We keep getting asked for the same thing by connector makers: a machine that puts together a flat four-pole terminal block from loose parts, so that nobody sits there with tweezers. The housing is 36 x 18 x 8 mm, a 33 x 17 mm cover slides into it from one long side, each of the four slots (8 mm apart) gets two different metal strips, both 12 x 4 x 1, and a small knurled rivet goes through each pair into the housing floor. A rivet takes about 80 N to drive. I'd like 1,000 good blocks an hour over two shifts, and a bad block must never land among the good ones. All five kinds of part come in bulk. The operator tips them in by hand, so no filling edge above 1.3 m.

It has to stand in a bay of 2.7 by 2.5 m under cable trays at 2.4 m. Keep the total under a tonne, with no single lift over 600 kg, because most customers only have a small forklift. They give us single-phase 220 V, 50 Hz, 1.8 kW at most, and air at 0.5 MPa. Halls run from 10 to 40 °C.

We'd sell about twelve a year, each made to order. It's a mid-priced machine: buyers compare us with the shop down the road, but they also expect it to run for years. We have our own milling, turning, grinding, sheet metal, welding and assembly, plus the usual outside firms for castings, gears, plating, heat treatment, moulding, springs, painting, pneumatics and control gear. Tell me plainly what you're not sure of.

---

**What 3.6 seconds allow**

A thousand blocks an hour leave 3.6 s for each. A block holds one housing, one cover, eight strips and four rivets, so 12,000 small metal parts pass every hour. They must be sorted from bulk and laid down several at a time.

I assume a placing head with 100 mm of reach at 400 mm/s and a lift of 50 mm at 300 mm/s. One trip takes 2 x 0.25 + 2 x 0.17 + 0.1 for the short dip at the pick = 0.94 s. Four trips for four strips take 3.8 s, which is over the limit before the work has moved on. Each strip or rivet head therefore carries four parts at the 8 mm pole pitch.

**Ten jobs round a dial**

The work splits into ten jobs: set the housing, feel for it, slide in the cover, lay four strips, lay four more, seat them, set four rivets, drive them, check, unload. A straight line is the obvious alternative. With the heads at the 204 mm pitch that they have here, it would be 10 x 204 = 2.0 m long and would need a way back for its nests. A 520 mm dial with nests at 230 mm radius returns them by itself and fits on a table of 1,050 x 1,000 mm.

A bought roller cam indexer turns the dial through 36°. The servo runs at 1,000 rpm through a 20:1 worm, so the cam turns once in 1.2 s and moves the dial for 0.9 s of that. The peak is about 4.3 rad/s², or 0.1 g at the nests, so loose strips stay put. Dial and nests have about 0.66 kg m², which asks 3 N m. The drive gives 1.27 x 20 x 4.3 x 0.7 x 0.8 = about 61 N m, and the driver trips at 15 N m, or 65 N at a nest. Worm and cam dwell hold the dial without a brake. A switch on the cam shaft must report the dwell before any head comes down.

**Five bowls that stand on their own feet**

Vibratory bowls sort all five parts. Their stands add up to 2.47 m of width, so they can't share the table. Separate stands also split the weight for the forklift, and each is levelled to its track on M16 feet.

Each bowl rides on four packs of leaning leaf springs over a magnet. The largest twists 0.15° at 59 Hz on springs at 118 mm radius that lean 30°. It rises 0.00262 x 118 x tan 30° = 0.18 mm, which at 59 Hz is 2.5 g.

In four of the bowls a narrow top track does the first sorting; rivets drop by their shanks into a slot instead. For housings it is 15 mm wide: a lengthwise housing has its middle 9 mm from the wall and stays, while a crosswise one has it at 18 mm and falls back. A fibre and an air jet remove mouldings that face the wrong way.

**From a shaking track to a still pocket**

Linear feeders carry the parts to the dial. The rivet track is 579 mm long. Shaken 0.3 mm each way at 50 Hz, every kilogram asks 0.0003 x 314² = 29.6 N. In steel, track and cover alone would weigh 2.4 kg and ask 71 N of a feeder rated at 60 N. In aluminium, the 1.2 kg of track, cover and feeder top ask 36 N. All tracks are therefore 6061, hard anodised for wear. At rest, parts step down 0.15 mm at each gap, and peelable shims set the step. The housing bowl dips 0.18 mm as it shakes, though, so its outlet sinks below the track's edge. The cover and rivet bowls dip 0.13 mm, which leaves only 0.02 mm for their tracks' own rise. These three stands must be set higher, by a step to be worked out with that rise.

Strips and rivets come in one file. An electric cylinder stops a four-pocket shuttle at the track pocket by pocket, which saves three more tracks. The mouldings arrive lengthwise but enter the nest crosswise, so a rotary table swings each through 90°. A fork then pushes the cover across a fixed bridge into the housing. Their lead-ins take 1.6 mm a side.

**Heads, presses and checks**

The reach cylinder gives 100 N and the lift 245 N. The beam that carries each head is short because the rail travels with the slide. Strips and rivets hang on vacuum nozzles: 0.6 bar on a 1.5 mm bore holds 0.1 N, and a strip weighs 0.004 N. Grippers handle the housing and the finished block.

Four rivets ask 4 x 80 = 320 N, and a 40 mm cylinder gives 628 N. That force would bend the dial at 230 mm from its axis, so a steel anvil stands 0.1 mm beneath the rim at both presses.

A probe, vacuum switches and five fibres over the block judge it. For a bad one the gate under the unloader draws back, and the block drops into a bin instead of the chute.

**Making twelve a year**

This volume pays for no press tools or moulds. Stands and cabinet are sawn tube, welded and powder coated. Bowls are stainless: spun dishes, rolled walls and wound tracks, welded together. Drive bases and top plates are sand-cast iron, sixty of each a year, with milled spring seats. Columns are milled from 20 mm aluminium. Shuttles and bridge are 42CrMo4 steel. The table is steel, faced to 19 mm. Station bases are lined up and bolted, then reamed for dowels together with the table.

Indexer, reducer, servo, guides, 15 air cylinders, two rotary tables, two grippers, three electric cylinders, feeders and magnets are bought.

**Hoses, wires, assembly and service**

Valves sit on their station's own column. One multi-core cable and one 8 mm hose rise through the table to a station (the check station needs no air), with the feeders' leads beside them, and short lines arch over the head. The screen hangs on a 900 mm swing arm whose hollow pins carry its cables.

The table is fitted out on trestles: indexer first, then columns, shuttles and dial. It is then lowered onto the cabinet. Tracks, heads and arm follow, then the wiring, and the bowls last. For service a stand draws away whole.

**Check against the brief**

- 1,000 an hour: to be tested. Index, reach, place, return and pick add up to 1.8 s of movement, which leaves 1.8 s for sensing, vacuum and gripping.
- Bay: met. It takes 2.61 x 2.37 m of 2.7 x 2.5 m with the arm swung right out and the doors shut, and is 2.10 m high under trays at 2.4 m.
- Filling edge: met, 1.16 m of 1.3 m at the rivet bowl.
- Mass: 760 kg of 1,000 kg in all and about 410 kg of 600 kg for the heaviest lift, both estimates to be weighed.
- Power: to be tested. Nameplates add up to 1,270 VA for the feeders, 400 W for the servo and 170 W at 24 V, or 1.84 kVA against 1.8 kW. The magnets draw much of theirs as reactive power. Should the measured watts pass the limit, the controllers must run the bowls by turns.
- Rivet force at 0.5 MPa: met, almost twice the need.
- Bad blocks kept apart: to be tested with seeded faults. The gate rests at the chute, so the jaws must hold a bad block until its switch reports it drawn back.
- 10 to 40 °C: to be tested, as the closed cabinet has no fan. Its heat balance, still to be worked out, decides whether it needs one. The tracks have room: from 20 to 40 °C the rivet track's outer end gains less than 0.1 mm on the steel table, in a gap of 1.5 mm.
- Two shifts: wear to be tested, and the life of cylinders, guides and leaf springs to be worked out. The anodised grooves need a look at each service.
- Price: not costed.

Weak spots:

- Guarding: missed. The machine has two emergency stops but no guard round its dial, heads and presses, which close with 628 N. It can't be released until the table has a guard with doors that stop the machine, which adds weight and cost. Still to be worked out are openings for five tracks and the chute that keep a hand from the moving parts, the door switches in the stop circuit, and the guard's height: the heads reach above 1,390 mm, but the screen swings over the table's rear edge at 1,375 mm.
- Bowl tooling is trimmed by hand to sample parts. Perhaps only one rivet in five will hang properly on a pass, so that bowl needs the longest trial.
- The cover track overhangs its feeder by 248 mm, because the 56 mm wide feeder can't pass the 42 mm gap between the pillars under the pusher. Its mouth will shake more than its seat. Its bending frequency must be worked out against the feeder's 50 Hz, and the track deepened if they lie close.
- The front doors open only 21° and 11° until a stand is drawn away.

design.py (build123d, millimetres) builds the pieces and their assembly, and ends with product, the parts list, where each made piece names the folder of its shop programs. Its other words: bodies: what moves as one, the first standing still; joins: how the copies of a body hold; joints: a tree, each at 0 in the pose drawn; stops: copies that meet at the end of a range; couples: gears, screws, belts and cables; springs: their two ends; cables: drawn only; order: each copy with the way it comes from, and how far; show: about six seconds of the product at work; yearly: how many are made in a year; spec: the ratings, loads, sizes and flows of such a product; drives: what moves each axis; tools: tool points with their payload; tolerances: datums, sizes and fits that matter, by piece. Part 1 of 6:

FILE: design.py
"""Five-bowl terminal block assembly machine with a ten-stop dial."""

import math
from collections import defaultdict, namedtuple

from build123d import *


UP, DOWN, PX, NX, PY, NY = (0, 0, 1), (0, 0, -1), (1, 0, 0), (-1, 0, 0), (0, 1, 0), (0, -1, 0)
PITCH = {3: 0.5, 4: 0.7, 5: 0.8, 6: 1, 8: 1.25, 10: 1.5, 12: 1.75, 16: 2}
CLEARANCE = {3: 3.4, 4: 4.5, 5: 5.5, 6: 6.6, 8: 9, 10: 11, 12: 13.5}  # ISO 273
COUNTERBORE = {3: 6.5, 4: 8, 5: 10, 6: 11, 8: 15}
HEAD = {3: 5.5, 4: 7, 5: 8.5, 6: 10, 8: 13, 10: 16, 12: 18}  # ISO 4762
DOWEL_BORE = {5: 4.97, 8: 7.97}  # for a pressed ISO 2338 m6 pin
IRON_BORE, SLIP_BORE = 7.98, {5: 5.02, 8: 8.02}  # for a pin that is pressed into cast iron, and for pins that slip
RivetNut = namedtuple("RivetNut", "hole body head head_t length thread neck")
RIVET_NUTS = {4: RivetNut(6, 5.9, 6.9, 0.5, 10.5, 4.5, 4.7), 5: RivetNut(7, 6.9, 10, 1, 13, 5.5, 5.6),
    6: RivetNut(9, 8.9, 9.9, 0.6, 14.5, 6.5, 7.2)}
NUT_HEAD = RIVET_NUTS[5].head_t  # side panels and backplate bear on these heads


def grid(xs, ys, zs):
    """Every point of the given coordinates; each is one number or several."""
    xs, ys, zs = (v if isinstance(v, (tuple, list)) else (v,) for v in (xs, ys, zs))
    return [(x, y, z) for x in xs for y in ys for z in zs]


def pair(half, middle=0):
    return (middle - half, middle + half)


def polar(radius, angle, z=0):
    return (radius * math.cos(math.radians(angle)), radius * math.sin(math.radians(angle)), z)


def moved(points, x=0, y=0, z=0):
    return [(a + x, b + y, c + z) for a, b, c in points]


def seen(frame, points):
    """The points of a frame, in the coordinates that the frame stands in."""
    return [tuple((frame * Pos(p)).position) for p in points]


# The terminal block: a cover slides into the housing, two strips 12 x 4 x 1 with corners R1 and a hole 2.2 lie in each of its four slots,
# and a knurled rivet 2 x 4.5 with a point 0.5 and a head 4 x 1 goes through their middle into the floor, at about 80 N
BLOCK_L, BLOCK_W, BLOCK_H, BLOCK_FLOOR = 36, 18, 8, 3
POLE_PITCH, STRIP_T, RIVET_STANDS = 8, 1, 3  # a loose rivet's head stands so far above its seat
POLES = [(k - 1.5) * POLE_PITCH for k in range(4)]
SLOT, SLOT_X, SLOT_LEAD, WIRE_ENTRY, CRUSH_RIB = (12.4, 4.2), -0.5, 0.5, 2.6, 0.2
COMB_L, COMB_W, COMB_CORNER, COMB_EDGE = 33, 17, 1, 0.4  # the cover, and the chamfers on its corners and leading edges
HOUSING_LEAD, HOUSING_OPENING = (2.5, 0.6), 3.2  # length and depth of the lead-in round the cover's way into the housing; its height

# Stands
Stand = namedtuple("Stand", "x y w d h")
STANDS = {"housing": Stand(-870, 195, 600, 650, 630), "cover": Stand(-315, -495, 550, 650, 700), "contact": Stand(270, -290, 360, 430, 815),
          "clip": Stand(730, 255, 360, 430, 815), "rivet": Stand(920, 985, 600, 780, 700)}
STAND_TUBE, STAND_WALL, STAND_CORNER, STAND_TOP = 40, 2, 3, 6
EDGE_BREAK = 0.5  # round the stand tops, the table and the track covers
FRAME_Z, FOOT_PLATE, FOOT_D = 100, 16, 76
SHELF_Z, SHELF_INSET = 245, 2.5
SHEET, BEND_R = 1.5, 1.5

# Cabinet
CAB_W, CAB_D = 1050, 1000
CAB_TUBE, CAB_WALL, CAB_CORNER = 50, 3, 4
TABLE_Z, TABLE_T, FACING = 825, 19, 0.5  # table and dial are plate of 20, faced on both sides
CAB_TOP = TABLE_Z - TABLE_T
OPENING = (FRAME_Z + CAB_TUBE, CAB_TOP - CAB_TUBE)
OPENING_H, OPENING_Z = OPENING[1] - OPENING[0], sum(OPENING) / 2
PAD, PAD_T, PAD_HOLE = 90, 12, 25  # corner pads
TABLE_BOLTS = grid(pair(CAB_W / 2 - CAB_TUBE - PAD_HOLE), pair(CAB_D / 2 - CAB_TUBE - PAD_HOLE), 0)
PANEL_DEPTH, DOOR_GAP, HINGE_GAP, PIVOT_IN = 22, 2, 6, 11
DOOR_W, DOOR_H = CAB_W / 2 - CAB_TUBE - HINGE_GAP - DOOR_GAP, OPENING_H - 2 * DOOR_GAP
PIVOT_X = CAB_W / 2 - CAB_TUBE - HINGE_GAP - PIVOT_IN
PULL, PULL_X = (26, 108), DOOR_W / 2 - 40
LOCK_Y, DOOR_POST, TONGUE = 128, (50, 5), (32, 18, 2.5)
TONGUE_Z = -PANEL_DEPTH - DOOR_POST[1] - 0.2
DOOR_SWING, FRONT_SWING = 110, {"left": 21, "right": 11}
PANEL_W, PANEL_SCREWS = CAB_D - 2 * CAB_TUBE, pair(300)
FLOOR_T = 1.5
AIR_AT, ISOLATOR_AT, MAINS_AT, STOP_AT = (-270, 40), (-340, 180), (-340, -220), (-120, 220)  # on the left panel
PANEL_EARTH, TABLE_EARTH, DOOR_EARTH, FLOOR_EARTH, STUD_FLANGE = (-270, -220), (360, 440), (50 - DOOR_W / 2, -210), (380, 340), 1
GLANDS = [(AIR_AT[0] + 114, AIR_AT[1], 0), (AIR_AT[0] + 44, AIR_AT[1] + 130, 0)]
AIR_SCREWS = grid(pair(45), 0, 0)
BACK_Y, BACK_POST, BACK_T, BACK_SIZE = 330, 25, 4, (1000, 520)  # backplate
BACK_SCREWS = grid(pair(CAB_W / 2 - CAB_TUBE + BACK_POST / 2), pair(230), 0)
DIN_L, DIN_ROWS, DIN_SCREWS = 800, (-130, 50), (-390, 0, 390)
MANIFOLD_AT, MANIFOLD_SCREWS, MANIFOLD_OUTLETS = (230, 180), grid(pair(95), 0, 0), [20 * k for k in range(4, -5, -1)]
DRIVER_AT, DRIVER_SCREWS, EARTH_AT = (-440, -140), grid(0, pair(82), 0), (440, -40)

# Dial and its drive
DIAL_AT, STOPS, FIRST_STOP = (50, 540), 10, 182
DIAL_D, DIAL_T, DIAL_Z, DIAL_PILOT = 520, 19, 1005, 40
NEST_R, NEST, NEST_LEAD = 230, (44, 56, 30), 0.8
NEST_Z = DIAL_Z + NEST[2]
NEST_SCREWS, NEST_PINS = [(15.5, -21, 0), (-15.5, 21, 0)], [(15.5, 21, 0), (-15.5, -21, 0)]
TURRET_Z = DIAL_Z - DIAL_T - TABLE_Z
TURRET_SCREWS, TURRET_PIN = [polar(42, 60 * k) for k in range(6)], [polar(42, 30)]
INDEXER_BOLTS, INDEXER_PINS = grid(pair(112, -20), pair(70), 0), grid(pair(112, -20), 0, 0)
CAM_X, CAM_Z, WORM_X, WORM_Y, WORM_RATIO = -70, 72, -110, 150, 20
INDEXER_FACE, ADAPTER_T = 100, 12
CAM_END, DWELL_RADII, DWELL_ANGLE, DWELL_T, DWELL_SWITCH = INDEXER_FACE + 6, (18, 28), 80, 4, (28, 18, 14)
DWELL_FRAME = Location(Plane((CAM_X, -INDEXER_FACE, CAM_Z + DWELL_RADII[1] + 2), x_dir=UP, z_dir=NY))
DWELL_SCREWS, CAM_SCREWS = grid(18, pair(5), 0), grid(0, pair(5), 0)
ADAPTER_SCREWS, REDUCER_SCREWS = grid(pair(22, CAM_X), 0, pair(22, CAM_Z)), grid(pair(40, CAM_X), 0,
    CAM_Z + 56) + grid((CAM_X, CAM_X + 40), 0, CAM_Z - 56)
SERVO_Z, SERVO_SCREWS = 22, grid(pair(24.75, WORM_X), pair(24.75, WORM_Y), 0)

# Stations: x runs outward from the dial, y round it, z from the table
REACH, LIFT, SHIFT, PRESS_STROKE, PROBE_STROKE, GRIP = 100, 50, 50, 30, 25, 3
PRESS_SPARE, PROBE_SPARE, GRIP_SPARE = 1, 2, 0.5  # stroke that is left when the tool meets the work
STOP_SPARE = 10  # reach and shuttle cylinders are so much longer than their way, which stops set
PICK_R = NEST_R + REACH
NEST_TOP = NEST_Z - TABLE_Z
HIGH_FLOOR, POCKET = NEST_TOP + 35, 3
UPRIGHT_T, BASE = 20, (100, 64, 15)
BASE_BOLTS, BASE_PINS, UPRIGHT_BOLTS = grid(pair(38), pair(22), 0), grid(0, pair(22), 0), grid(pair(20), 0, 0)
UPRIGHT_PINS, PIN_DEPTH, PIN_DRILL = grid(pair(34), 0, 0), 12, 4.8
Guide = namedtuple("Guide", "size length rail_h pitch holes height width carriage screws")
GUIDE_12 = Guide(12, 110, 8, 25, 4, 13, 27, 45.4, (20, 20))  # MGN12H
GUIDE_15 = Guide(15, 160, 10, 40, 4, 16, 32, 58.8, (25, 25))  # MGN15H
Compact = namedtuple("Compact", "bore stroke side length holes screw through rod shoulder stud stud_l port port_in middle", defaults=[0])
STEPPER = Compact(16, SHIFT, 29, 85, 18, 4, 3.3, 8, 4.5, 6, 12, 5, 6)
SHIFT_CYL = STEPPER._replace(stroke=SHIFT + STOP_SPARE, length=STEPPER.length + STOP_SPARE)  # ISO 21287, like the next two
LIFT_CYL = Compact(25, LIFT, 39.5, 89, 26, 0, 4.5, 10, 6, 8, 16, 5, 6, 15)  # its middle switch is set to the pick height
PRESS_CYL = Compact(40, PRESS_STROKE, 54.5, 75, 38, 0, 5.5, 12, 7, 10, 17, 9.73, 8.2)
ROUND_ROD, ROUND_STUD, ROUND_BODY = 22, 16, 52  # ISO 6432, bore 16
COUPLING = {6: (14, 30, 10, 8), 8: (18, 33, 12, 10), 10: (22, 40, 15, 15)}  # diameter, length, depth of the rod's hole, stud
LINK = {m: COUPLING[m][1] - engaged for m, engaged in ((6, 8), (8, 9), (10, 11))}

# Reach axis and placer: the carriage is fixed to a short beam, and the rail travels with the cross slide
PLACER_Z, PUSHER_Z, REACH_Z = 375, 280, -34
DRAWN_IN = {"clip reach": REACH}
BEAM_Y, BEAM_T, BEAM_H, BEAM_X = -63, 15, 40, (-42, 103)
COLUMN_X, COLUMN_Y = 98, BEAM_Y - BEAM_T - UPRIGHT_T / 2
COLUMN_W, NECK_W, COLUMN_TAPER = 90, 48, (135, 215)
NECK_X = COLUMN_X - (COLUMN_W - NECK_W) / 2
BEAM_SCREWS, BEAM_PINS = grid(pair(14, NECK_X), BEAM_Y, pair(12, REACH_Z)), grid(pair(17, NECK_X), BEAM_Y, REACH_Z)
PLATE_T, CROSS_W, TAIL_X, TAIL_H, REACH_CAR_X = 12, 50, (-45, 125), 32, -12
CROSS_Y = BEAM_Y + GUIDE_15.height
REACH_Y, DAMPER_L = CROSS_Y + PLATE_T / 2, 60
REACH_ROD, OUTER_DAMPER, INNER_DAMPER = (-75, 4), (-56, 16), (-56, -1)  # y and z of each
NOSE_X = TAIL_X[0] + LINK[6] + ROUND_STUD + ROUND_ROD + STOP_SPARE / 2
BRACKET_T, BRACKET_Y = 15, BEAM_Y - BEAM_T - 14
BRACKET_SCREWS, TAIL_SCREWS = grid(NOSE_X - BRACKET_T / 2, BRACKET_Y, pair(11, REACH_Z)), grid(0, REACH_Y, pair(9, REACH_Z))
PORTAL_X, PORTAL_YS, PORTAL_D, PORTAL_BOLT_YS = 175, (-102, -56, -21, 14, 86), 30, (-79, 55)  # pillars under the pusher, astride its track
PORTAL_TOP = PUSHER_Z + REACH_Z - BEAM_H / 2
PORTAL_SCREWS = grid(PORTAL_X + PORTAL_D / 2, BEAM_Y - BEAM_T / 2, pair(11, REACH_Z))
CROSS_Z, LIFT_RAIL_Z, LIFT_CAR_Z = (-50, 90), 7, 32
LIFT_Y = CROSS_Y + PLATE_T + GUIDE_12.height
LIFT_AXIS_Y, TOOL_Y = LIFT_Y + PLATE_T / 2, LIFT_Y + PLATE_T
MOUNT_SCREWS = grid(pair(12), REACH_Y, 0)
LIFT_CYL_Z = CROSS_Z[1] + PLATE_T
LIFT_PLATE_Z = (-90, LIFT_CYL_Z - LIFT_CYL.shoulder - LIFT_CYL.stud_l - LINK[LIFT_CYL.stud])
TOOL_SCREWS, PICK_STOP_X = grid(pair(4.5), 0, -60), -13
PICK_POST_D, PICK_POST_TIP, PICK_POST_RELIEF = 20, 6, 11  # the housing lift's stop, and how far its shuttle is cut back for it
TOOL_TIP = NEST_TOP + POCKET + LIFT - PLACER_Z
HEAD_Z, NOZZLE_THREAD, STRIP_GRIP = -104, 5, 4  # a strip is sucked up beside its hole
FINGER_X, FINGER_Z, JAW_SCREWS = (9, 14), (-100, -85), grid(0, 0, (-96, -89.5))
JAW_TIP, JAW_RELIEF = TOOL_TIP - POCKET - BLOCK_FLOOR + 1, (40, 12)  # the jaws grip the housing's solid floor
PUSH_X = BLOCK_W / 2 + 0.1
FINGER_SCREWS = grid(PUSH_X + PLATE_T / 2, 0, pair(9, REACH_Z))
LOOM_AT, ISLAND, ISLAND_Z, ISLAND_SCREWS = (COLUMN_X - 5, -20), (COLUMN_W, 90, 40), 105, grid(pair(39), 0, 0)

# Escapement, from the track's floor
RAIL_X, SHUTTLE_CAR_Y, SHUTTLE_Y, SHUTTLE_X, SHUTTLE_Z, SHUTTLE_SEAT = -14, 45, (-26, 76), -30, -12, -8.5
POST_Y, POST_TOP = (5, 125), SHUTTLE_Z - GUIDE_12.height
SHIFT_X, SHIFT_Z, LUG_T = 14, -48, 8
SHIFT_FACE = SHUTTLE_Y[1] - LINK[6] - SHIFT_CYL.stud_l - SHIFT_CYL.shoulder
SHIFT_BRACKET_T = 10
SHIFT_SCREWS = grid(0, SHIFT_FACE + SHIFT_BRACKET_T / 2, pair(17, SHIFT_Z))
LUG_SCREWS = grid(pair(6, RAIL_X - 2), 0, -5)
SHUTTLE_STOP, STOP_FOOT = (RAIL_X - 2, SHUTTLE_Y[1] + LUG_T + SHIFT, -5), 27  # where the stop screw meets the lug
STOP_FOOT_SCREWS = grid(SHUTTLE_STOP[0], POST_Y[1], (-36, -54))
GATE_OFFSET, GATE_SLOPE, PROUD = 85, 30, 0.1  # a part stands proud of its pocket, so the next stays out

# Both mouldings arrive lengthwise. Their shuttles swing a quarter turn, and so lay them crosswise before the nest
SWING, SWING_X, SWING_Z, SWING_BACK = 90, {"housing": 0, "cover": -45}, -6, 22
SWING_BODY, SWING_TABLE, SWING_TURN = (92, 50, 34), (46, 13), 100  # rotary table cylinder, size 10; it lies along the dial's rim
SWING_H = SWING_BODY[2] + SWING_TABLE[1]
SWING_BOLTS, SWING_SCREWS = grid(pair(36), 0, 0), [polar(16, a) for a in (-90, 0, 90)]
TINE_YS, TINE_W, TINE_SLOT = pair(POLE_PITCH), 3, 4  # the pusher bears on the cover between its wire entries
BRIDGE_X, BRIDGE_Y, BRIDGE_Z, BRIDGE_TOP = -75, (-75, 25), -4.5, 5
CHEEK_X, CHEEK_Z = BLOCK_W / 2 + 1.5 - REACH, 0.5  # the bridge's side guides reach over the nest, up to the housing
PILLAR_AT, PILLAR_SCREWS, BRIDGE_SHIM = (-56, -52), pair(15), 0.5

# Tracks and linear feeders
STEP = 0.15  # parts step down so far at each gap of their way
# pocket: x of the part in its shuttle, before the track; a part rides on seat and reaches up to height; feeder: x of the linear feeder
Feed = namedtuple("Feed", "stop floor pocket y length width seat height body feeder end")
FEEDS = {"housing": Feed(0, HIGH_FLOOR, SWING_X["housing"] + SHIFT, SHIFT, BLOCK_L, BLOCK_W, 0, BLOCK_H, 32, 210, 350),
         "cover": Feed(2, NEST_TOP, SWING_X["cover"] + SHIFT, SHIFT, COMB_L, COMB_W, 2 * STEP, POCKET, 32, 90, 390),
         "contact": Feed(3, HIGH_FLOOR, 0, SHIFT + POLES[0], 12, 4, POCKET - STRIP_T, POCKET, 30, 150, 330),
         "clip": Feed(4, HIGH_FLOOR, 0, SHIFT + POLES[0], 12, 4, POCKET - STRIP_T, POCKET, 30, 104, 262),
         "rivet": Feed(6, HIGH_FLOOR, 0, SHIFT + POLES[0], 4, 4, 2, POCKET, 30, 250, 582)}
STEPPED = ("contact", "clip", "rivet")
FILLS = [FEEDS["contact"].y - y for y in POLES[::-1]]  # at each, a shuttle waits until the fibre sees a part home in that pocket
PROBE_STOP, PRESS_STOPS, CHECK_STOP, UNLOAD_STOP = 1, {"seat": 5, "stake": 7}, 8, 9
TRACK_PLAY, TRACK_GAP, TRACK_Z, TRACK_COVER_T = 0.3, 0.8, -12, 3
RIVET_SLOT, RIVET_DEPTH = 2.3, -3
FLARE, SLOT_FLARE, FLARE_L = 0.5, 0.25, 20  # a track's mouth is so much wider, a side, than the outlet that swings before it
BLOWN, JET_X = ("contact", "clip"), 52  # a jet blows the first five strips forward
LINEAR_H, LINEAR_SHIM, LINEAR_SWING, LINEAR_HERTZ = 90, 1, 0.3, 50
BESIDE_LANE, IN_LANE = [(-30, -9, 0), (30, 9, 0)], grid(pair(42), 0, 0)  # either pair holds a track on a short feeder
# length: of the base; case: of the side covers; top: the ends of the track's seat, with its screws; rated and peak: the magnet's force
Linear = namedtuple("Linear", "length case top screws bolts rated peak")
SHORT_LINEAR = Linear(136, 100, pair(52), BESIDE_LANE + IN_LANE, grid(pair(60), 0, 0), 40, 60)
LONG_TOP_X = 28  # the rivets' feeder is the long size, whose top stands out toward the bowl
LONG_LINEAR = Linear(276, 240, pair(150, LONG_TOP_X), moved(grid((-140, 0, 140), pair(9), 0), LONG_TOP_X), grid(pair(130), 0, 0), 60, 90)
BOLT_ACCESS = 12  # a foot bolt that lies under the top goes in through a hole of this size
OUTRIGGED = {"housing": 110, "rivet": 40}  # these feeders stand so far beyond their posts, out over the table's edge
OUTRIGGER_H, OUTRIGGER_POST = 36, 60
OUTRIGGER_T, OUTRIGGER_BOLTS = 40, grid(pair(18), 0, 0)  # post and arm are too stiff to ring with their feeder

# Presses and probe, from the nest
PRESS_FACE, PRESS_TOP, PRESS_W, PRESS_HEAD_T = 38, 460, 80, 20
PRESS_RAIL_Z, PRESS_CAR_Z = 365, 380
PRESS_HEAD_SCREWS = grid(PRESS_FACE + UPRIGHT_T / 2, pair(20), 0)
RAM_X = (-20, PRESS_FACE - GUIDE_15.height)
RAM_Z = (285, PRESS_TOP + PRESS_HEAD_T - PRESS_CYL.shoulder - PRESS_CYL.stud_l - LINK[10])
PUNCH_L, PUNCH_FLANGE, PUNCH_SCREWS = RAM_Z[0] - PRESS_STROKE - NEST_TOP - 2 * STRIP_T + PRESS_SPARE, 10, grid(pair(12), 0, 0)
ANVIL_X, ANVIL_D, ANVIL_SHIM = -5, 30, 0.5
ANVIL_H = TURRET_Z - ANVIL_SHIM - 0.1
PROBE_TOP, PROBE_HEAD_T = 305, 15
PROBE_L = PROBE_TOP + PROBE_HEAD_T - ROUND_ROD - 6 - NEST_TOP - PROBE_STROKE + PROBE_SPARE
CHECK_TOP = NEST_TOP + BLOCK_H - BLOCK_FLOOR + 2
CHECK_POINTS = [*grid(0, POLES, 0), (-7.5, 0, 0)]  # the four rivet heads and the back of the cover
PRESS_LOOM_AT, VALVE, VALVE_Z, VALVE_SCREWS = (115, 0), (44, 70, 30), 190, grid(pair(16), 0, 0)

# Chutes, from the unloader's pick point
CHUTE_L, CHUTE_W, CHUTE_H, CHUTE_SLOPE, CHUTE_START = 420, 56, 25, 26, (16, 0, 200)
CHUTE_LEG_X, CHUTE_LEG = 200, (70, 40)
CHUTE_LEG_SCREWS = grid(CHUTE_LEG_X, pair(22), 0)
BIN, BIN_AT = (130, 130, 100), (-5, 36)  # on the table, under the gate

# Bowl drives
Buffer = namedtuple("Buffer", "d high m stud")
SMALL_BUFFER, LARGE_BUFFER, TAB_T = Buffer(20, 15, 6, 18), Buffer(30, 30, 8, 20), 4
Drive = namedtuple("Drive", "r buffer foot shoulder plate_t spring_r leaf_w leaf_t span magnet lug lean twist hertz")
# Each controller is set to its bowl's own frequency and limited to its twist; the lean then throws the parts with 2.4 g or more
SMALL = Drive(92.5, SMALL_BUFFER, TAB_T + SMALL_BUFFER.high, 50, 12, 60, 30, 2.5, 140, (56, 44, 100), 22, 20, 0.2, 100)
MEDIUM = Drive(130, SMALL_BUFFER, TAB_T + SMALL_BUFFER.high, 60, 13, 88, 34, 2.5, 140, (90, 66, 100), 28, 30, 0.15, 67)
LARGE = Drive(165, LARGE_BUFFER, TAB_T + LARGE_BUFFER.high, 80, 15, 118, 40, 3.5, 196, (120, 90, 150), 34, 30, 0.15, 59)
PACKS, LEAVES, MAGNET_GAP, FREE_TWIST = 4, 2, 0.8, 0.25  # so far magnet and track let every bowl twist
REGISTER_H, COVER_T, COVER_GAP, SEAM, PLATE_INSET = 12, 1, 3, 1, 5.5
CLAMP, ARMATURE_T, MAGNET_PAD = (24, 6), 18, 3
FOOT_ANGLES, TAB_REACH = [90 * k - 25 for k in range(4)], 32
COVER_ANGLES, LEAD_ANGLE, LEAD_Z, SEAM_SCREW = (90, 180, 270), 135, 80, 16
MAGNET_TURN, CAST_STOCK, CAST_FILLET, DRAFT, SEAT_START, CLAMP_HOLE = 45, 2, 2.5, 2, 6, 7

# Bowls: hand 1 feeds counter-clockwise; radii are outside, heights from the floor of the shop
Bowl = namedtuple("Bowl", "drive hand reach turn neck mouth shelf wall wall_top tilt rim rim_top ledge turns exit")
BOWLS = {"housing": Bowl(LARGE, -1, 930, -67, 160, 220, 985, 230, 1118, 5, 255, 1114, 25, 2, 219),
         "cover": Bowl(MEDIUM, 1, 1006, -65, 121, 121, 955, 131, 1069, -1, 228, 1029, 24, 2, 187),
         "contact": Bowl(SMALL, 1, 785, -98, 90, 90, 1046, 102, 1112, 3, 132, 1103, 16, 1, 98),
         "clip": Bowl(SMALL, -1, 722, 60, 90, 90, 1046, 102, 1104, 3, 140, 1088, 16, 1, 98),
         "rivet": Bowl(MEDIUM, 1, 1018, -100, 122, 122, 990, 172, 1104, 0, 0, 0, 16, 2, 200)}
BAND, BAND_TILT = (1096, 1156), 2  # the rivets' wall goes on upward as a lapped band
BOWL_T, DISH_R, OUTLET_Z, WELD_GAP = 2, 4, -6, 0.05
HUB_D, DRIVE_PIN_HOLE, CONE_SLOPE = 36, 8.1, 7
HUB_FEET, HUB_FOOT_T, HUB_RELIEF = {LARGE: (130, 100), MEDIUM: (94, 70)}, 20, 0.5  # the ring that each stands on
RAMP_L, RAMP_SLOPE = 30, 4
WALL_WINDOW, WALL_STEP = 20, (35, 100, 2)  # the housings' wall goes on over the outlet; between these angles its top edge steps down

# Outer lanes: a floor between two rails takes the parts from the top of the spiral, out through the wall and round to the outlet.
# Each arc is (degrees, distance of its end from the bowl's axis, rise); gate: degrees of the wall that it passes through;
# brackets: degrees from its start; lead: degrees of the flare with which its inner rail begins
Lane = namedtuple("Lane", "width arcs gate brackets lead")
LANES = {"cover": Lane(22, ((180, 150, -7), (180, 156, -12), (180, 187, 0), (155, 187, 0)), 138,
    {"Short": (185, 270, 350), "Long": (430, 520, 605, 688)}, 25),
         "rivet": Lane(12, ((180, 204, 28), (130, 204, -28)), 94, {"Short": (130, 220, 307)}, 0)}
LANE_RAIL, LANE_GAP, LANE_PLAY, LEAD_R = 10, 0.1, 0.3, 40
TOP_FENCE = ((20, 150), (-10, 25))  # a steel fence backs the first arc of the covers' lane: degrees, and heights from its start
LANE_BRACKET, BRACKET_L = (6, 10), {"Long": 70, "Short": 40}

# Tooling of the bowls
# A top track follows the spiral. It is banked toward the wall, and narrows until only a part that runs lengthwise along the wall stays
# on it. Its wiper and selector stand so many degrees before its end
Top = namedtuple("Top", "angle width wiper")
TOPS = {"housing": Top(60, 15, 34), "cover": Top(96, 15, 62), "contact": Top(50, 3.6, 24), "clip": Top(50, 3.6, 24)}
BANK, BANK_GAP, WIPER_SLANT, WIPER_GAP = 7, 0.15, 25, 0.7
Selector = namedtuple("Selector", "angle height")
SELECTORS = {"housing": Selector(14, 7.2), "cover": Selector(28, 1.4)}
SELECTOR_PAD, SELECTOR_PITCH, SELECTOR_HOLE = (24, 12, 4), 12, 2
# The mouth of an outlet, outward and inward from the middle of its groove, and the length over which it closes. The groove's play is
# more than its far end swings, so its walls don't brake the parts
Mouth = namedtuple("Mouth", "outer inner length play")
OUTLETS = {"housing": Mouth(11, 18, 45, 3.2), "cover": Mouth(11.5, 11.5, 30, 3.6), "contact": Mouth(3.5, 5.5, 25, 2.2),
    "clip": Mouth(3.5, 5.5, 25, 2.2), "rivet": Mouth(10.5, 5, 18, 2)}
RIVET_LEDGE, HEAD_ROOM = 2.2, 1.2  # the edge of the open side of the rivets' outlet, and the room over their heads
OUTLET_WALL, GUARD, GUARD_Y = 3, (120, 54), 19
RIVET_WIPER, RIVET_WALL = 38, 68  # along the rivets' outlet: where its wiper and its inner wall begin
RIVET_WIPER_T, LEAD_IN = 5, (1, 12)
PAN_Z, RETURN_GATE, SCRAPER_R, SCRAPER_H = 8, (300, 335, 16), 120, 20  # the covers' pan lies above the bowl's floor
RETURN_CHUTE, RETURN_START, RETURN_SLOPE, RETURN_WINDOW = (58, 76, 12), (32, -10, -21), 13, (-35, -14)  # of the rivets, from their outlet

# Control arm
POST_AT, POST, POST_WALL, POST_FLANGE = (-318, 80), 60, 3, (120, 12)
POST_BOLTS = grid(pair(45), pair(45), 0)
SOCKET_Z, SOCKET_H, JOINT, COLLAR_T, ELBOW_H, CAP_T = 1600, 81, 70, 8, 65, 3
ELBOW_Z = SOCKET_Z + SOCKET_H + COLLAR_T
PIN_D, PIN_BORE, PIN_SPIGOT, BUSH_D, BUSH_FLANGE = 40, 26, (34, 12), 46, 52
PIN_R, BUSH_PRESS = PIN_D / 2 - 0.06, 0.08  # the press closes the bush's bore by 0.07
GROOVE_R = PIN_R - 2
POST_BUSH, BOX_BUSH, BOX_COLLAR = 55, 16, 34
POST_GROOVE, BOX_GROOVE = 68, 25
ARM_L, ARM_ANGLE, ARM, ARM_Z = 900, 84, (40, 56), 31
ARM_RANGE, BOX_RANGE, BOX_ANGLE = (-10, 260), (-90, 90), -10
STOP_RADII, STOP_H, STOP_ANGLE = (27, 34.5), COLLAR_T - 1, 30
CAP_SCREWS = [(29, 29, 0), (-29, -29, 0)]
TOWER_X, TOWER_HOLE, TOWER_SCREWS = 200, 16, grid(pair(27), 0, 0)
BOX, LID_DEPTH, LID_LAP = (220, 270, 148), 30, 18
ROOF_T, ROOF_Z = 5, (-128, -4)  # a plate inside the box
SCREEN, SCREEN_Y = (192, 138), 40  # screen and buttons
SCREEN_DEPTH, SCREEN_CLAMPS = 34, grid(pair(60), pair(60), 0)
BUTTONS = grid((-72, -24, 24, 72), -85, 0)
HANDLE_SCREWS, LID_SCREWS = pair(66), pair(100)
CONTROLLERS = {"contact": (50, 40, 0), "clip": (462, 40, 0), "housing": (-45, 960, 180), "cover": (30, 960, 180), "rivet": (105, 960, 180)}
CONTROLLER_SCREWS = grid(pair(22), 47, 0)
LEAD_HOLES = [(44, 138), (445, 150), (30, 850)]


def aim(point, way, x=None):
    """A place whose z runs along the way."""
    return Location(Plane(point, x_dir=x, z_dir=way))


def station(stop, radius=PICK_R):
    """A station's frame: on the table, x outward."""
    return Pos(*DIAL_AT, TABLE_Z) * Rot(Z=FIRST_STOP + stop * 360 / STOPS) * Pos(radius, 0, 0)


def deck(d):
    """Height of a drive's top face above its stand."""
    return d.shoulder + REGISTER_H + d.span + d.plate_t


def bowl_frame(key):
    """On the drive's top face, x toward the point where the outlet leaves."""
    b, f = BOWLS[key], FEEDS[key]
    return station(f.stop, b.reach) * Pos(0, f.y - b.hand * b.exit, STANDS[key].h + deck(b.drive) - TABLE_Z) * Rot(Z=90 * b.hand)


def drive_frame(key):
    at = bowl_frame(key).position
    return Pos(at.X, at.Y, STANDS[key].h) * Rot(Z=BOWLS[key].turn)


def levels(key):
    """Heights of a bowl's shelf and of its feed's floor above its drive."""
    base = STANDS[key].h + deck(BOWLS[key].drive)
    return BOWLS[key].shelf - base, TABLE_Z + FEEDS[key].floor - base


def ledge_top(key):
    """Height above the drive at which the parts reach the outlet."""
    return levels(key)[1] + FEEDS[key].seat + 3 * STEP


def lane_angle(key):
    return sum(arc[0] for arc in LANES[key].arcs) if key in LANES else 0


def top_level(key):
    """Height above the drive at which the parts leave the inside of the wall."""
    return ledge_top(key) + (STEP - sum(arc[2] for arc in LANES[key].arcs) if key in LANES else 0)


def bank_level(key, radius, before):
    """Height of a top track at this radius, so many degrees before its end."""
    half = TOPS[key].angle / 2
    return top_level(key) + (polar(BOWLS[key].wall - BOWL_T, half)[0] - polar(radius, half - before)[0]) * math.tan(math.radians(BANK))


def spiral_end(key):
    """Angle along the feed from the outlet, and height."""
    if key not in TOPS:
        return -lane_angle(key), top_level(key)
    b, angle = BOWLS[key], TOPS[key].angle
    return -lane_angle(key) - angle, bank_level(key, b.wall - BOWL_T - b.ledge, angle) + STEP


GATE_FRAME = station(UNLOAD_STOP) * Pos(0, -GATE_OFFSET, 0) * Rot(Z=180)
POST_BASE, COLUMN_BASE = Pos(RAIL_X, sum(POST_Y) / 2) * Rot(Z=90), Pos(COLUMN_X, COLUMN_Y)
PRESS_BASE = Pos(PRESS_FACE + UPRIGHT_T / 2, 0) * Rot(Z=90)
ISLAND_FRAME, VALVE_FRAME = aim((COLUMN_X, BEAM_Y - BEAM_T, ISLAND_Z), PY, NX), aim((PRESS_FACE + UPRIGHT_T, 0, VALVE_Z), PX, PY)
REACH_STOPS = [f.stop for f in FEEDS.values()] + [UNLOAD_STOP]
NEST_STOPS = [PROBE_STOP, *PRESS_STOPS.values(), CHECK_STOP]
SWING_BASES = {key: station(FEEDS[key].stop) * Pos(x, SHIFT) * Rot(Z=SWING_TURN) for key, x in SWING_X.items()}
PINNED_BASES = [*(station(s) * COLUMN_BASE for s in REACH_STOPS), *(station(s, NEST_R) * PRESS_BASE for s in NEST_STOPS),
    *(station(FEEDS[key].stop) * POST_BASE for key in STEPPED), *SWING_BASES.values(), GATE_FRAME * POST_BASE]
RISER_BASES = {key: station(f.stop) * Pos(f.feeder - OUTRIGGED.get(key, 0), f.y) for key, f in FEEDS.items()}
PICK_POST_FRAME = station(FEEDS["housing"].stop) * Pos(PICK_STOP_X, LIFT_AXIS_Y)
GROMMETS = [*(seen(station(s), [(*LOOM_AT, 0)])[0] for s in REACH_STOPS),
    *(seen(station(s, NEST_R), [(*PRESS_LOOM_AT, 0)])[0] for s in NEST_STOPS), *((x, y, TABLE_Z) for x, y in LEAD_HOLES)]
GROMMET_D = 32


# ---- Features, used inside BuildPart


def block(xs, ys, zs, mode=Mode.ADD):
    """A box between two x, two y and two z."""
    with Locations((sum(xs) / 2, sum(ys) / 2, sum(zs) / 2)):
        Box(abs(xs[1] - xs[0]), abs(ys[1] - ys[0]), abs(zs[1] - zs[0]), mode=mode)


def cut(xs, ys, zs):
    block(xs, ys, zs, Mode.SUBTRACT)


def rounds(points, way, d, length, mode=Mode.ADD):
    """Cylinders that start at the points and run along the way."""
    with Locations(*[Location(Plane(p, z_dir=way)) for p in points]):
        Cylinder(d / 2, length, align=(Align.CENTER, Align.CENTER, Align.MIN), mode=mode)


def holes(points, way, d, depth):
    """Plain holes; a thread is drawn at its major diameter."""
    rounds(points, way, d, depth, Mode.SUBTRACT)


def clear(points, way, m, depth, sunk=0):
    """Clearance holes for screws of size m, counterbored if sunk."""
    holes(points, way, CLEARANCE[m], depth)
    if sunk:
        holes(points, way, COUNTERBORE[m], sunk)


def outline(points, plane=Plane.XY):
    with BuildSketch(plane) as sketch:
        Polygon(*points, align=None)
    return sketch.sketch


def turned(profile):
    """Revolves a profile of (radius, z) about z."""
    revolve(outline(profile, Plane.XZ), Axis.Z)


def slab(w, d, zs, corner, at=(0, 0), mode=Mode.ADD):
    """A rectangle with round corners, between two z."""
    with BuildSketch(Plane.XY.offset(zs[0])) as sketch:
        with Locations(at):
            RectangleRounded(w, d, corner)
    extrude(sketch.sketch, zs[1] - zs[0], dir=UP, mode=mode)


def tube(w, d, wall, corner, length):
    slab(w, d, (0, length), corner)
    slab(w - 2 * wall, d - 2 * wall, (0, length), max(corner - wall, 0.5), mode=Mode.SUBTRACT)


def sector(radii, angles, zs, mode=Mode.ADD):
    """Part of a ring about z."""
    start, end = sorted(angles)
    plane = Plane((0, 0, 0), x_dir=polar(1, start), z_dir=polar(1, start - 90))
    revolve(outline([(radii[0], zs[0]), (radii[1], zs[0]), (radii[1], zs[1]), (radii[0], zs[1])], plane), Axis.Z, end - start, mode=mode)


def hexagon(flats, zs):
    with BuildSketch(Plane.XY.offset(zs[0])) as sketch:
        RegularPolygon(flats / 2, 6, major_radius=False)
    extrude(sketch.sketch, zs[1] - zs[0], dir=UP)


Tray = namedtuple("Tray", "w d depth along_x along_y")  # outside sizes, and the lengths of the flanges along x and y


def plain_tray(w, d, depth):
    relief = 2 * (BEND_R + SHEET + 1)
    return Tray(w, d, depth, w - relief, d - relief)


def folded(t):
    """A sheet with its outer face on z = 0 and its flanges bent down."""
    r = BEND_R + SHEET
    block(pair(t.along_x / 2), pair(t.d / 2 - r), (-SHEET, 0))
    if t.along_y:
        block(pair(t.w / 2 - r), pair(t.along_y / 2), (-SHEET, 0))
    for angle, half, length in ((90, t.d / 2, t.along_x), (270, t.d / 2, t.along_x), (0, t.w / 2, t.along_y), (180, t.w / 2, t.along_y)):
        if length:
            with BuildSketch(Plane(polar(half - r, angle, -r), x_dir=polar(1, angle), z_dir=polar(1, angle - 90))) as flange:
                Circle(r)
                Circle(BEND_R, mode=Mode.SUBTRACT)
                Rectangle(r, r, align=Align.MIN, mode=Mode.INTERSECT)
                with Locations((BEND_R, 0)):
                    Rectangle(SHEET, t.depth - r, align=(Align.MIN, Align.MAX))
            extrude(flange.sketch, length / 2, both=True)


def rail_holes(g):
    return [(k - (g.holes - 1) / 2) * g.pitch for k in range(g.holes)]


# ---- Stands


def stand_tube(length):
    with BuildPart() as part:
        tube(STAND_TUBE, STAND_TUBE, STAND_WALL, STAND_CORNER, length)
    return part.part


def leg_length(key):
    return STANDS[key].h - STAND_TOP - FRAME_Z - FOOT_PLATE


def foot_holes(key, beyond=0):
    """Where a drive's buffers stand on its stand, or the screws of their tabs."""
    s, d = STANDS[key], BOWLS[key].drive
    return seen(Pos(-s.x, -s.y, -s.h) * drive_frame(key), [polar(foot_radius(d) + beyond, a) for a in FOOT_ANGLES])


def stand_top(key):
    s = STANDS[key]
    with BuildPart() as part:
        slab(s.w, s.d, (-STAND_TOP, 0), STAND_CORNER)
        chamfer(part.edges().group_by(Axis.Z)[-1], EDGE_BREAK)
        clear(foot_holes(key), DOWN, BOWLS[key].drive.buffer.m, STAND_TOP)
        holes(foot_holes(key, TAB_REACH), DOWN, 6, STAND_TOP)
    return part.part


def shelf_tray(key):
    s = STANDS[key]
    return Tray(s.w - 2 * SHELF_INSET, s.d - 2 * SHELF_INSET, SHELF_Z - FRAME_Z - STAND_TUBE, s.w - 2 * STAND_TUBE - 1,
        s.d - 2 * STAND_TUBE - 1)


def shelf(key):
    with BuildPart() as part:
        folded(shelf_tray(key))
    return part.part


def foot_plate(side, corner):
    with BuildPart() as part:
        slab(side, side, (0, FOOT_PLATE), corner)
        holes([(0, 0, 0)], UP, 16, FOOT_PLATE)
    return part.part


def make_short_leg():
    return stand_tube(leg_length("housing"))


def make_middle_leg():
    return stand_tube(leg_length("cover"))


def make_tall_leg():
    return stand_tube(leg_length("contact"))


def make_wide_rail():
    return stand_tube(STANDS["housing"].w - 2 * STAND_TUBE)


def make_long_side_rail():
    return stand_tube(STANDS["housing"].d - 2 * STAND_TUBE)


def make_cover_front_rail():
    return stand_tube(STANDS["cover"].w - 2 * STAND_TUBE)


def make_narrow_front_rail():
    return stand_tube(STANDS["contact"].w - 2 * STAND_TUBE)


def make_narrow_side_rail():
    return stand_tube(STANDS["contact"].d - 2 * STAND_TUBE)


def make_rivet_side_rail():
    return stand_tube(STANDS["rivet"].d - 2 * STAND_TUBE)


def make_housing_stand_top():
    return stand_top("housing")


def make_cover_stand_top():
    return stand_top("cover")


def make_contact_stand_top():
    return stand_top("contact")


def make_clip_stand_top():
    return stand_top("clip")


def make_rivet_stand_top():
    return stand_top("rivet")


def make_housing_shelf():
    return shelf("housing")


def make_cover_shelf():
    return shelf("cover")


def make_rivet_shelf():
    return shelf("rivet")


def make_narrow_shelf():
    return shelf("contact")


def make_stand_foot_plate():
    return foot_plate(STAND_TUBE, STAND_CORNER)


# ---- Cabinet


def cabinet_tube(length):
    with BuildPart() as part:
        tube(CAB_TUBE, CAB_TUBE, CAB_WALL, CAB_CORNER, length)
    return part.part


def make_cabinet_leg():
    return cabinet_tube(CAB_TOP - FRAME_Z - FOOT_PLATE)


def make_cabinet_foot_plate():
    return foot_plate(CAB_TUBE, CAB_CORNER)


def make_door_rail():
    """Its +y face looks into the door opening and its +x face outward."""
    length = CAB_W - 2 * CAB_TUBE
    with BuildPart() as part:
        tube(CAB_TUBE, CAB_TUBE, CAB_WALL, CAB_CORNER, length)
        holes(grid(CAB_TUBE / 2 - PIVOT_IN, CAB_TUBE / 2, pair(PIVOT_X, length / 2)), NY, RIVET_NUTS[6].hole, CAB_WALL)
    return part.part


def make_panel_rail():
    with BuildPart() as part:
        tube(CAB_TUBE, CAB_TUBE, CAB_WALL, CAB_CORNER, PANEL_W)
        holes(grid(CAB_TUBE / 2 - PIVOT_IN, CAB_TUBE / 2, [PANEL_W / 2 + s for s in PANEL_SCREWS]), NY, RIVET_NUTS[5].hole, CAB_WALL)
    return part.part


def make_backplate_post():
    with BuildPart() as part:
        tube(BACK_POST, BACK_POST, 2.5, 3, OPENING_H)
        holes([(0, BACK_POST / 2, OPENING_H / 2 + y) for _, y, _ in BACK_SCREWS[:2]], NY, RIVET_NUTS[5].hole, 2.5)
    return part.part


def make_table_pad():
    with BuildPart() as part:
        extrude(outline([(0, 6), (6, 0), (PAD, 0), (PAD, 12), (12, PAD), (0, PAD)]), PAD_T, dir=DOWN)
        holes([(PAD_HOLE, PAD_HOLE, 0)], DOWN, 10, PAD_T)
    return part.part


def make_cabinet_floor():
    with BuildPart() as part:
        slab(CAB_W - 2 * CAB_TUBE, CAB_D - 2 * CAB_TUBE, (0, FLOOR_T), 2)
    return part.part


DOOR_TRAY, PANEL_TRAY = plain_tray(DOOR_W, DOOR_H, PANEL_DEPTH), plain_tray(PANEL_W - 2 * DOOR_GAP, OPENING_H - 2 * NUT_HEAD, PANEL_DEPTH)


def door(up):
    """The hinge side is -x; up is the sign of the y that points upward."""
    with BuildPart() as part:
        folded(DOOR_TRAY)
        slab(*PULL, (-SHEET, 0), 2, (PULL_X, 0), Mode.SUBTRACT)
        holes([(PULL_X, up * LOCK_Y, 0)], DOWN, 22.4, SHEET)
        holes([(PIVOT_IN - DOOR_W / 2, -DOOR_H / 2, -PIVOT_IN)], PY, 8.2, DOOR_H)
    return part.part


def make_door():
    return door(1)


def make_right_door():
    return door(-1)


def make_door_post():
    """Both doors shut against it, and their locks' tongues turn behind it."""
    with BuildPart() as part:
        block(pair(DOOR_POST[0] / 2), pair(DOOR_POST[1] / 2), (0, OPENING_H))
    return part.part


def side_panel(openings):
    with BuildPart() as part:
        folded(PANEL_TRAY)
        clear(grid(PANEL_SCREWS, -OPENING_H / 2, -PIVOT_IN), PY, 5, OPENING_H)
        for points, d in openings:
            holes(points, DOWN, d, SHEET)
    return part.part


def make_left_panel():
    return side_panel([(moved(AIR_SCREWS, *AIR_AT), CLEARANCE[5]), (GLANDS, 20.4),
        ([(*at, 0) for at in (ISOLATOR_AT, MAINS_AT, STOP_AT)], 22.4)])


def make_right_panel():
    return side_panel([])


def make_backplate():
    with BuildPart() as part:
        slab(*BACK_SIZE, (-BACK_T, 0), 3)
        clear(BACK_SCREWS, DOWN, 5, BACK_T)
        holes([*grid(DIN_SCREWS, DIN_ROWS, 0), *moved(DRIVER_SCREWS, *DRIVER_AT), *moved(MANIFOLD_SCREWS, *MANIFOLD_AT), (*EARTH_AT, 0)],
            DOWN, 4, BACK_T)
    return part.part


TABLE_FRAME = Pos(0, CAB_D / 2, TABLE_Z)
DIAL_FRAME = Pos(*DIAL_AT, TABLE_Z)


def controller_frame(key):
    x, y, angle = CONTROLLERS[key]
    return Pos(x, y, TABLE_Z) * Rot(Z=angle)

def make_table():
    def on(frames, points):
        return [p for frame in frames for p in seen(TABLE_FRAME.inverse() * frame, points)]

    with BuildPart() as part:
        slab(CAB_W, CAB_D, (-TABLE_T, 0), CAB_CORNER)
        chamfer(part.edges().filter_by(Axis.Z, reverse=True), EDGE_BREAK)
        with Locations(*TABLE_BOLTS):
            CounterSinkHole(CLEARANCE[10] / 2, 11.2, TABLE_T, 90)
        holes(on([*PINNED_BASES, *RISER_BASES.values()], BASE_BOLTS), DOWN, 8, TABLE_T)
        holes(on([station(FEEDS["cover"].stop)], grid(PORTAL_X, PORTAL_BOLT_YS, 0)), DOWN, 8, TABLE_T)
        holes(on(PINNED_BASES, BASE_PINS) + on([DIAL_FRAME], INDEXER_PINS), DOWN, SLIP_BORE[8], TABLE_T)
        holes(on([DIAL_FRAME], INDEXER_BOLTS) + on([Pos(*POST_AT, TABLE_Z)], POST_BOLTS), DOWN, 10, TABLE_T)
        holes(on([station(UNLOAD_STOP)], CHUTE_LEG_SCREWS), DOWN, 5, TABLE_T)
        holes(on(map(controller_frame, CONTROLLERS), CONTROLLER_SCREWS) + on([Pos()], [(*TABLE_EARTH, TABLE_Z)]), DOWN, 4, TABLE_T)
        clear(on([station(s, NEST_R) for s in PRESS_STOPS.values()], [(ANVIL_X, 0, 0)]), DOWN, 8, TABLE_T)
        clear(on([PICK_POST_FRAME], [(0, 0, 0)]), DOWN, 8, TABLE_T)
        clear(on([station(FEEDS["cover"].stop) * Pos(*PILLAR_AT)], grid(0, PILLAR_SCREWS, 0)), DOWN, 6, TABLE_T)
        holes(on([Pos()], [*GROMMETS, (*POST_AT, TABLE_Z)]), DOWN, GROMMET_D, TABLE_T)
        slab(76, 76, (-TABLE_T, 0), 8, on([DIAL_FRAME], [(WORM_X, WORM_Y, 0)])[0][:2], Mode.SUBTRACT)
    return part.part


# ---- Control arm


def make_post_flange():
    side, thick = POST_FLANGE
    with BuildPart() as part:
        slab(side, side, (0, thick), 8)
        clear(POST_BOLTS, UP, 10, thick)
        holes([(0, 0, 0)], UP, GROMMET_D, thick)
    return part.part


def make_post():
    with BuildPart() as part:
        tube(POST, POST, POST_WALL, 5, SOCKET_Z - TABLE_Z - POST_FLANGE[1])
    return part.part


def stop_lug(zero, limits, radii=STOP_RADII):
    """Fills all that an elbow's lug doesn't sweep; that lug starts at the angle zero."""
    sector(radii, (zero + limits[1] + STOP_ANGLE / 2, zero + limits[0] - STOP_ANGLE / 2 + 360), (0, STOP_H))


def make_post_socket():
    """250 N on the box press the lugs together with 7.3 kN, or 160 N/mm2."""
    with BuildPart() as part:
        slab(JOINT, JOINT, (-SOCKET_H, 0), 6)
        stop_lug(ARM_ANGLE + 180, ARM_RANGE)
        holes([(0, 0, 0)], DOWN, BUSH_D, POST_BUSH + 2)
        holes([(0, 0, 0)], DOWN, PIN_D + 2, SOCKET_H)
        holes([(JOINT / 2, 0, -POST_GROOVE)], NX, 8, JOINT / 2)
    return part.part


def make_elbow():
    with BuildPart() as part:
        slab(JOINT, JOINT, (0, ELBOW_H), 6)
        sector(STOP_RADII, pair(STOP_ANGLE / 2, 180), (-STOP_H, 0))
        slab(52, 52, (PIN_SPIGOT[1] + 2, ELBOW_H), 12, mode=Mode.SUBTRACT)
        holes([(0, 0, 0)], UP, PIN_SPIGOT[0] + 0.1, PIN_SPIGOT[1] + 2)
        holes([(JOINT / 2, 0, ARM_Z + 6)], NX, 24, 12)
        holes(moved(CAP_SCREWS, z=ELBOW_H), DOWN, 4, 11)
    return part.part


def make_elbow_cap():
    with BuildPart() as part:
        slab(JOINT, JOINT, (0, CAP_T), 6)
        clear(CAP_SCREWS, UP, 4, CAP_T)
    return part.part


def make_arm():
    with BuildPart() as part:
        tube(*ARM, 3, 5, ARM_L - JOINT)
        holes([(0, ARM[1] / 2, TOWER_X - JOINT / 2 + x) for x, _, _ in TOWER_SCREWS], NY, RIVET_NUTS[4].hole, 3)
        holes([(0, ARM[1] / 2, TOWER_X - JOINT / 2)], NY, TOWER_HOLE, 3)
    return part.part


def swivel_pin(length, groove, clip=0):
    """Hollow for the cables, and welded from inside the elbow; the friction screw bears in its groove."""
    r, (spigot, high) = PIN_R, PIN_SPIGOT
    with BuildPart() as part:
        turned([(PIN_BORE / 2, high), (spigot / 2 - 0.5, high), (spigot / 2, high - 0.5), (spigot / 2, 0), (r, 0), (r, 1 - length),
            (r - 1, -length), (PIN_BORE / 2, -length)])
        sector((GROOVE_R, r + 1), (0, 360), pair(4.25, -COLLAR_T - groove), Mode.SUBTRACT)
        if clip:
            sector((18.75, r + 1), (0, 360), (-clip - 1.85, -clip), Mode.SUBTRACT)  # DIN 471 groove
    return part.part


def swivel_bush(length):
    r = (BUSH_D + BUSH_PRESS) / 2
    with BuildPart() as part:
        turned([(PIN_D / 2, COLLAR_T), (BUSH_FLANGE / 2, COLLAR_T), (BUSH_FLANGE / 2, 0), (r, 0), (r, 1 - length), (r - 0.5, -length),
            (PIN_D / 2, -length)])
    return part.part


CLIP_Z = COLLAR_T + BOX_COLLAR + SHEET + ROOF_T + 1


def make_post_pin():
    return swivel_pin(COLLAR_T + SOCKET_H - 2, POST_GROOVE)


def make_box_pin():
    return swivel_pin(CLIP_Z + 7, BOX_GROOVE, CLIP_Z)


def make_post_bush():
    return swivel_bush(POST_BUSH)


def make_box_bush():
    return swivel_bush(BOX_BUSH)


def make_box_collar():
    with BuildPart() as part:
        rounds([(0, 0, 0)], DOWN, JOINT, BOX_COLLAR)
        stop_lug(ARM_ANGLE - BOX_ANGLE, BOX_RANGE, (STOP_RADII[0], JOINT / 2))
        holes([(0, 0, 0)], DOWN, BUSH_D, BOX_BUSH + 2)
        holes([(0, 0, 0)], DOWN, PIN_D + 2, BOX_COLLAR)
        holes([(0, -JOINT / 2, -BOX_GROOVE)], PY, 8, JOINT / 2)
    return part.part


BOX_TRAY, LID_TRAY = plain_tray(*BOX), plain_tray(BOX[0] + 2 * SHEET + 0.4, BOX[1] + 2 * SHEET + 0.4, LID_DEPTH)
BOX_AXIS, HANDLE_Z = -80, -95


def make_control_box():
    """Its back lies on z = 0 and its roof is +y."""
    w, h, depth = BOX
    with BuildPart() as part:
        folded(BOX_TRAY)
        holes([(0, h / 2, BOX_AXIS)], NY, PIN_D + 2, SHEET)
        clear(grid(w / 2, HANDLE_SCREWS, HANDLE_Z), NX, 6, SHEET)
        holes(grid(-w / 2, LID_SCREWS, LID_LAP / 2 - depth), PX, 3.2, w)
    return part.part


def make_roof_plate():
    """Welded to the roof and to both sides of the box, it takes the collar's moment: 55 N m give it 60 N/mm2."""
    with BuildPart() as part:
        slab(BOX[0] - 2 * (SHEET + WELD_GAP), ROOF_Z[1] - ROOF_Z[0], (0, ROOF_T), 2, (0, sum(ROOF_Z) / 2))
        holes([(0, BOX_AXIS, 0)], UP, PIN_D + 2, ROOF_T)
    return part.part


def make_box_lid():
    with BuildPart() as part:
        folded(LID_TRAY)
        slab(*SCREEN, (-SHEET, 0), 1, (0, SCREEN_Y), Mode.SUBTRACT)
        holes(BUTTONS, DOWN, 22.4, SHEET)
        clear(grid(-LID_TRAY.w / 2, LID_SCREWS, LID_LAP / 2 - LID_DEPTH), PX, 4, LID_TRAY.w)
    return part.part


# ---- Bowl drives


def foot_radius(d):
    return d.r - 20


def spring_frame(d, hand, k):
    """The middle of a spring pack: z up the leaves, which lean back against the feed; y across their thickness."""
    return Rot(Z=k * 360 / PACKS) * Pos(d.spring_r, 0, d.shoulder + REGISTER_H + d.span / 2) * Rot(X=hand * d.lean)


def bolt_reach(d):
    """From the middle of a leaf to its bolts."""
    return d.span / 2 - 24 - (d.span - SMALL.span) / 4


def seat_line(d, hand, end):
    """Where a spring seat starts and ends, as (y, z) of the first pack; end is -1 on the base and 1 on the top plate."""
    lean, half = math.radians(d.lean), LEAVES * d.leaf_t / 2
    tip = (bolt_reach(d) - CLAMP[0] / 2) * math.cos(lean) + half * math.sin(lean)
    return [(hand * end * (half / math.cos(lean) - z * math.tan(lean)), d.shoulder + REGISTER_H + d.span / 2 + end * z)
        for z in (d.span / 2 + 1, d.span / 2 - SEAT_START, tip)]


def lugs(d, hand, end):
    """The four lugs, as cast."""
    root, _, tip = seat_line(d, hand, end)
    flare = abs(root[1] - tip[1]) * math.tan(math.radians(d.lean + DRAFT))
    for k in range(PACKS):
        sections = []
        for (y, z), thick, wide in ((root, d.lug + flare, d.leaf_w + 3), (tip, d.lug, d.leaf_w)):
            with BuildSketch(Plane.XY.rotated((0, 0, k * 360 / PACKS)).offset(z)) as section:
                with Locations((d.spring_r, y + hand * end * (thick - CAST_STOCK) / 2)):
                    RectangleRounded(wide, thick + CAST_STOCK, 2)
            sections.append(section.sketch)
        loft(sections, ruled=True)


def cut_seats(d, hand, end):
    _, (y0, z0), (y1, z1) = seat_line(d, hand, end)
    air = -2 * hand * end * CAST_STOCK
    for k in range(PACKS):
        extrude(outline([(y0, z0), (y1, z1), (y1 + air, z1), (y0 + air, z0)],
            Plane.YZ.rotated((0, 0, k * 360 / PACKS)).offset(d.spring_r)), d.leaf_w, both=True, mode=Mode.SUBTRACT)


def fillet_roots(part, z):
    """Rounds the feet of what stands on the level z."""
    face = part.faces().filter_by(Plane.XY).filter_by_position(Axis.Z, z - 0.01, z + 0.01).sort_by(SortBy.AREA)[-1]
    fillet([edge for wire in face.inner_wires() for edge in wire.edges()], CAST_FILLET)


def clamp_holes(d, z=0):
    """They hold the casting on the mill; in the top plate they then take the two pins that clock and drive the bowl."""
    return [polar(round(0.6 * d.spring_r), MAGNET_TURN + a, z) for a in (90, 270)]


def seat_holes(d, hand, end):
    """Mouth and way of the bolt hole in each seat."""
    ends = [seen(spring_frame(d, hand, k), grid(0, (hand * end * LEAVES * d.leaf_t / 2, hand * end * 20), end * bolt_reach(d)))
        for k in range(PACKS)]
    return [(a, tuple((Vector(b) - Vector(a)).normalized())) for a, b in ends]


def magnet_bolts(d, z=0):
    return [polar(d.magnet[0] / 2 + 9, MAGNET_TURN + a, z) for a in (0, 180)]


def armature_bolts(d, z=0):
    return [polar(d.magnet[0] / 2 - 8, MAGNET_TURN + a, z) for a in (0, 180)]


def register_radius(d):
    return d.r - COVER_T - 0.05


def base_casting(d, hand, stock=0):
    top = d.shoulder + REGISTER_H
    with BuildPart() as part:
        turned([(0, d.foot), (d.r + 2.5, d.foot), (d.r + 2.5 - (d.shoulder - d.foot) / 55, d.shoulder),
            (register_radius(d) + stock * 0.8, d.shoulder), (register_radius(d) + stock * 0.6, top), (0, top)])
        lugs(d, hand, -1)
        extrude(pad_outline(d, top - 1, d.magnet[0] + 34), MAGNET_PAD + 1 + stock, dir=UP, taper=5)
        fillet_roots(part, top)
    return part.part


def pad_outline(d, z, length):
    with BuildSketch(Plane.XY.offset(z)) as sketch:
        RectangleRounded(length, d.magnet[1] / 2 + 4, 6, rotation=MAGNET_TURN)
    return sketch.sketch


def drive_base(d, hand):
    with BuildPart() as part:
        add(base_casting(d, hand))
        cut_seats(d, hand, -1)
        holes(clamp_holes(d), UP, CLAMP_HOLE, d.shoulder + REGISTER_H)
        for at, way in seat_holes(d, hand, -1):
            holes([at], way, 8, 20)
        holes(magnet_bolts(d, d.shoulder + REGISTER_H + MAGNET_PAD), DOWN, 6, 16)
        holes([polar(foot_radius(d), a, d.foot) for a in FOOT_ANGLES], UP, d.buffer.m, d.buffer.stud + 4)
        for a in COVER_ANGLES:
            holes([polar(register_radius(d), a, d.shoulder + REGISTER_H / 2)], polar(-1, a), 5, 12)
    return part.part


def armature_top(d):
    return d.shoulder + REGISTER_H + MAGNET_PAD + d.magnet[2] + MAGNET_GAP + ARMATURE_T


def plate_casting(d, hand, stock=0, top_stock=0):
    under, top, r = deck(d) - d.plate_t, deck(d), d.r - PLATE_INSET
    with BuildPart() as part:
        turned([(0, under), (r + stock * 0.8, under), (r + stock, top), *[(r + stock - top_stock / 10, top + top_stock)] * bool(top_stock),
            (0, top + top_stock)])
        lugs(d, hand, 1)
        extrude(pad_outline(d, under + 1, d.magnet[0] + 6), under + 1 - armature_top(d) + stock, dir=DOWN, taper=3)
        fillet_roots(part, under)
    return part.part


def top_plate(d, hand):
    with BuildPart() as part:
        add(plate_casting(d, hand))
        cut_seats(d, hand, 1)
        holes(clamp_holes(d, deck(d)), DOWN, IRON_BORE, d.plate_t)
        for at, way in seat_holes(d, hand, 1):
            holes([at], way, 8, 20)
        holes([(0, 0, deck(d))], DOWN, 12, deck(d) - armature_top(d))
        with Locations(*armature_bolts(d, deck(d))):
            CounterSinkHole(CLEARANCE[6] / 2, 6.8, deck(d) - armature_top(d), 90)
    return part.part


def leaf(d):
    with BuildPart() as part:
        slab(d.leaf_w, 2 * bolt_reach(d) + CLAMP[0], (0, d.leaf_t), 2)
        clear(grid(0, pair(bolt_reach(d)), 0), UP, 8, d.leaf_t)
    return part.part


def spring_clamp(d):
    with BuildPart() as part:
        slab(d.leaf_w, CLAMP[0], (0, CLAMP[1]), 2)
        clear([(0, 0, 0)], UP, 8, CLAMP[1])
    return part.part


def cover_height(d):
    return REGISTER_H + d.span - COVER_GAP


def seam_screws(d):
    return REGISTER_H + 6, cover_height(d) - SEAM_SCREW


def cover_holes(d):
    """Angle, height and diameter of each."""
    return [*((a, REGISTER_H / 2, CLEARANCE[5]) for a in COVER_ANGLES), *((0, z, CLEARANCE[5]) for z in seam_screws(d)),
        (LEAD_ANGLE, LEAD_Z, 12.2)]


def drive_cover(d):
    high = cover_height(d)
    with BuildPart() as part:
        sector((d.r - COVER_T, d.r), (0, 360), (0, high))
        cut((0, d.r + 1), pair(SEAM / 2), (0, high))
        for a, z, size in cover_holes(d):
            holes([polar(d.r + 1, a, z)], polar(-1, a), size, 5)
    return part.part


def make_foot_tab():
    with BuildPart() as part:
        with BuildSketch():
            SlotCenterPoint((TAB_REACH / 2, 0), (0, 0), 26)
        extrude(amount=TAB_T)
        clear([(0, 0, 0)], UP, 8, TAB_T)
        clear([(TAB_REACH, 0, 0)], UP, 6, TAB_T)
    return part.part


def make_housing_drive_base():
    return drive_base(BOWLS["housing"].drive, BOWLS["housing"].hand)


def make_contact_drive_base():
    return drive_base(BOWLS["contact"].drive, BOWLS["contact"].hand)


def make_clip_drive_base():
    return drive_base(BOWLS["clip"].drive, BOWLS["clip"].hand)
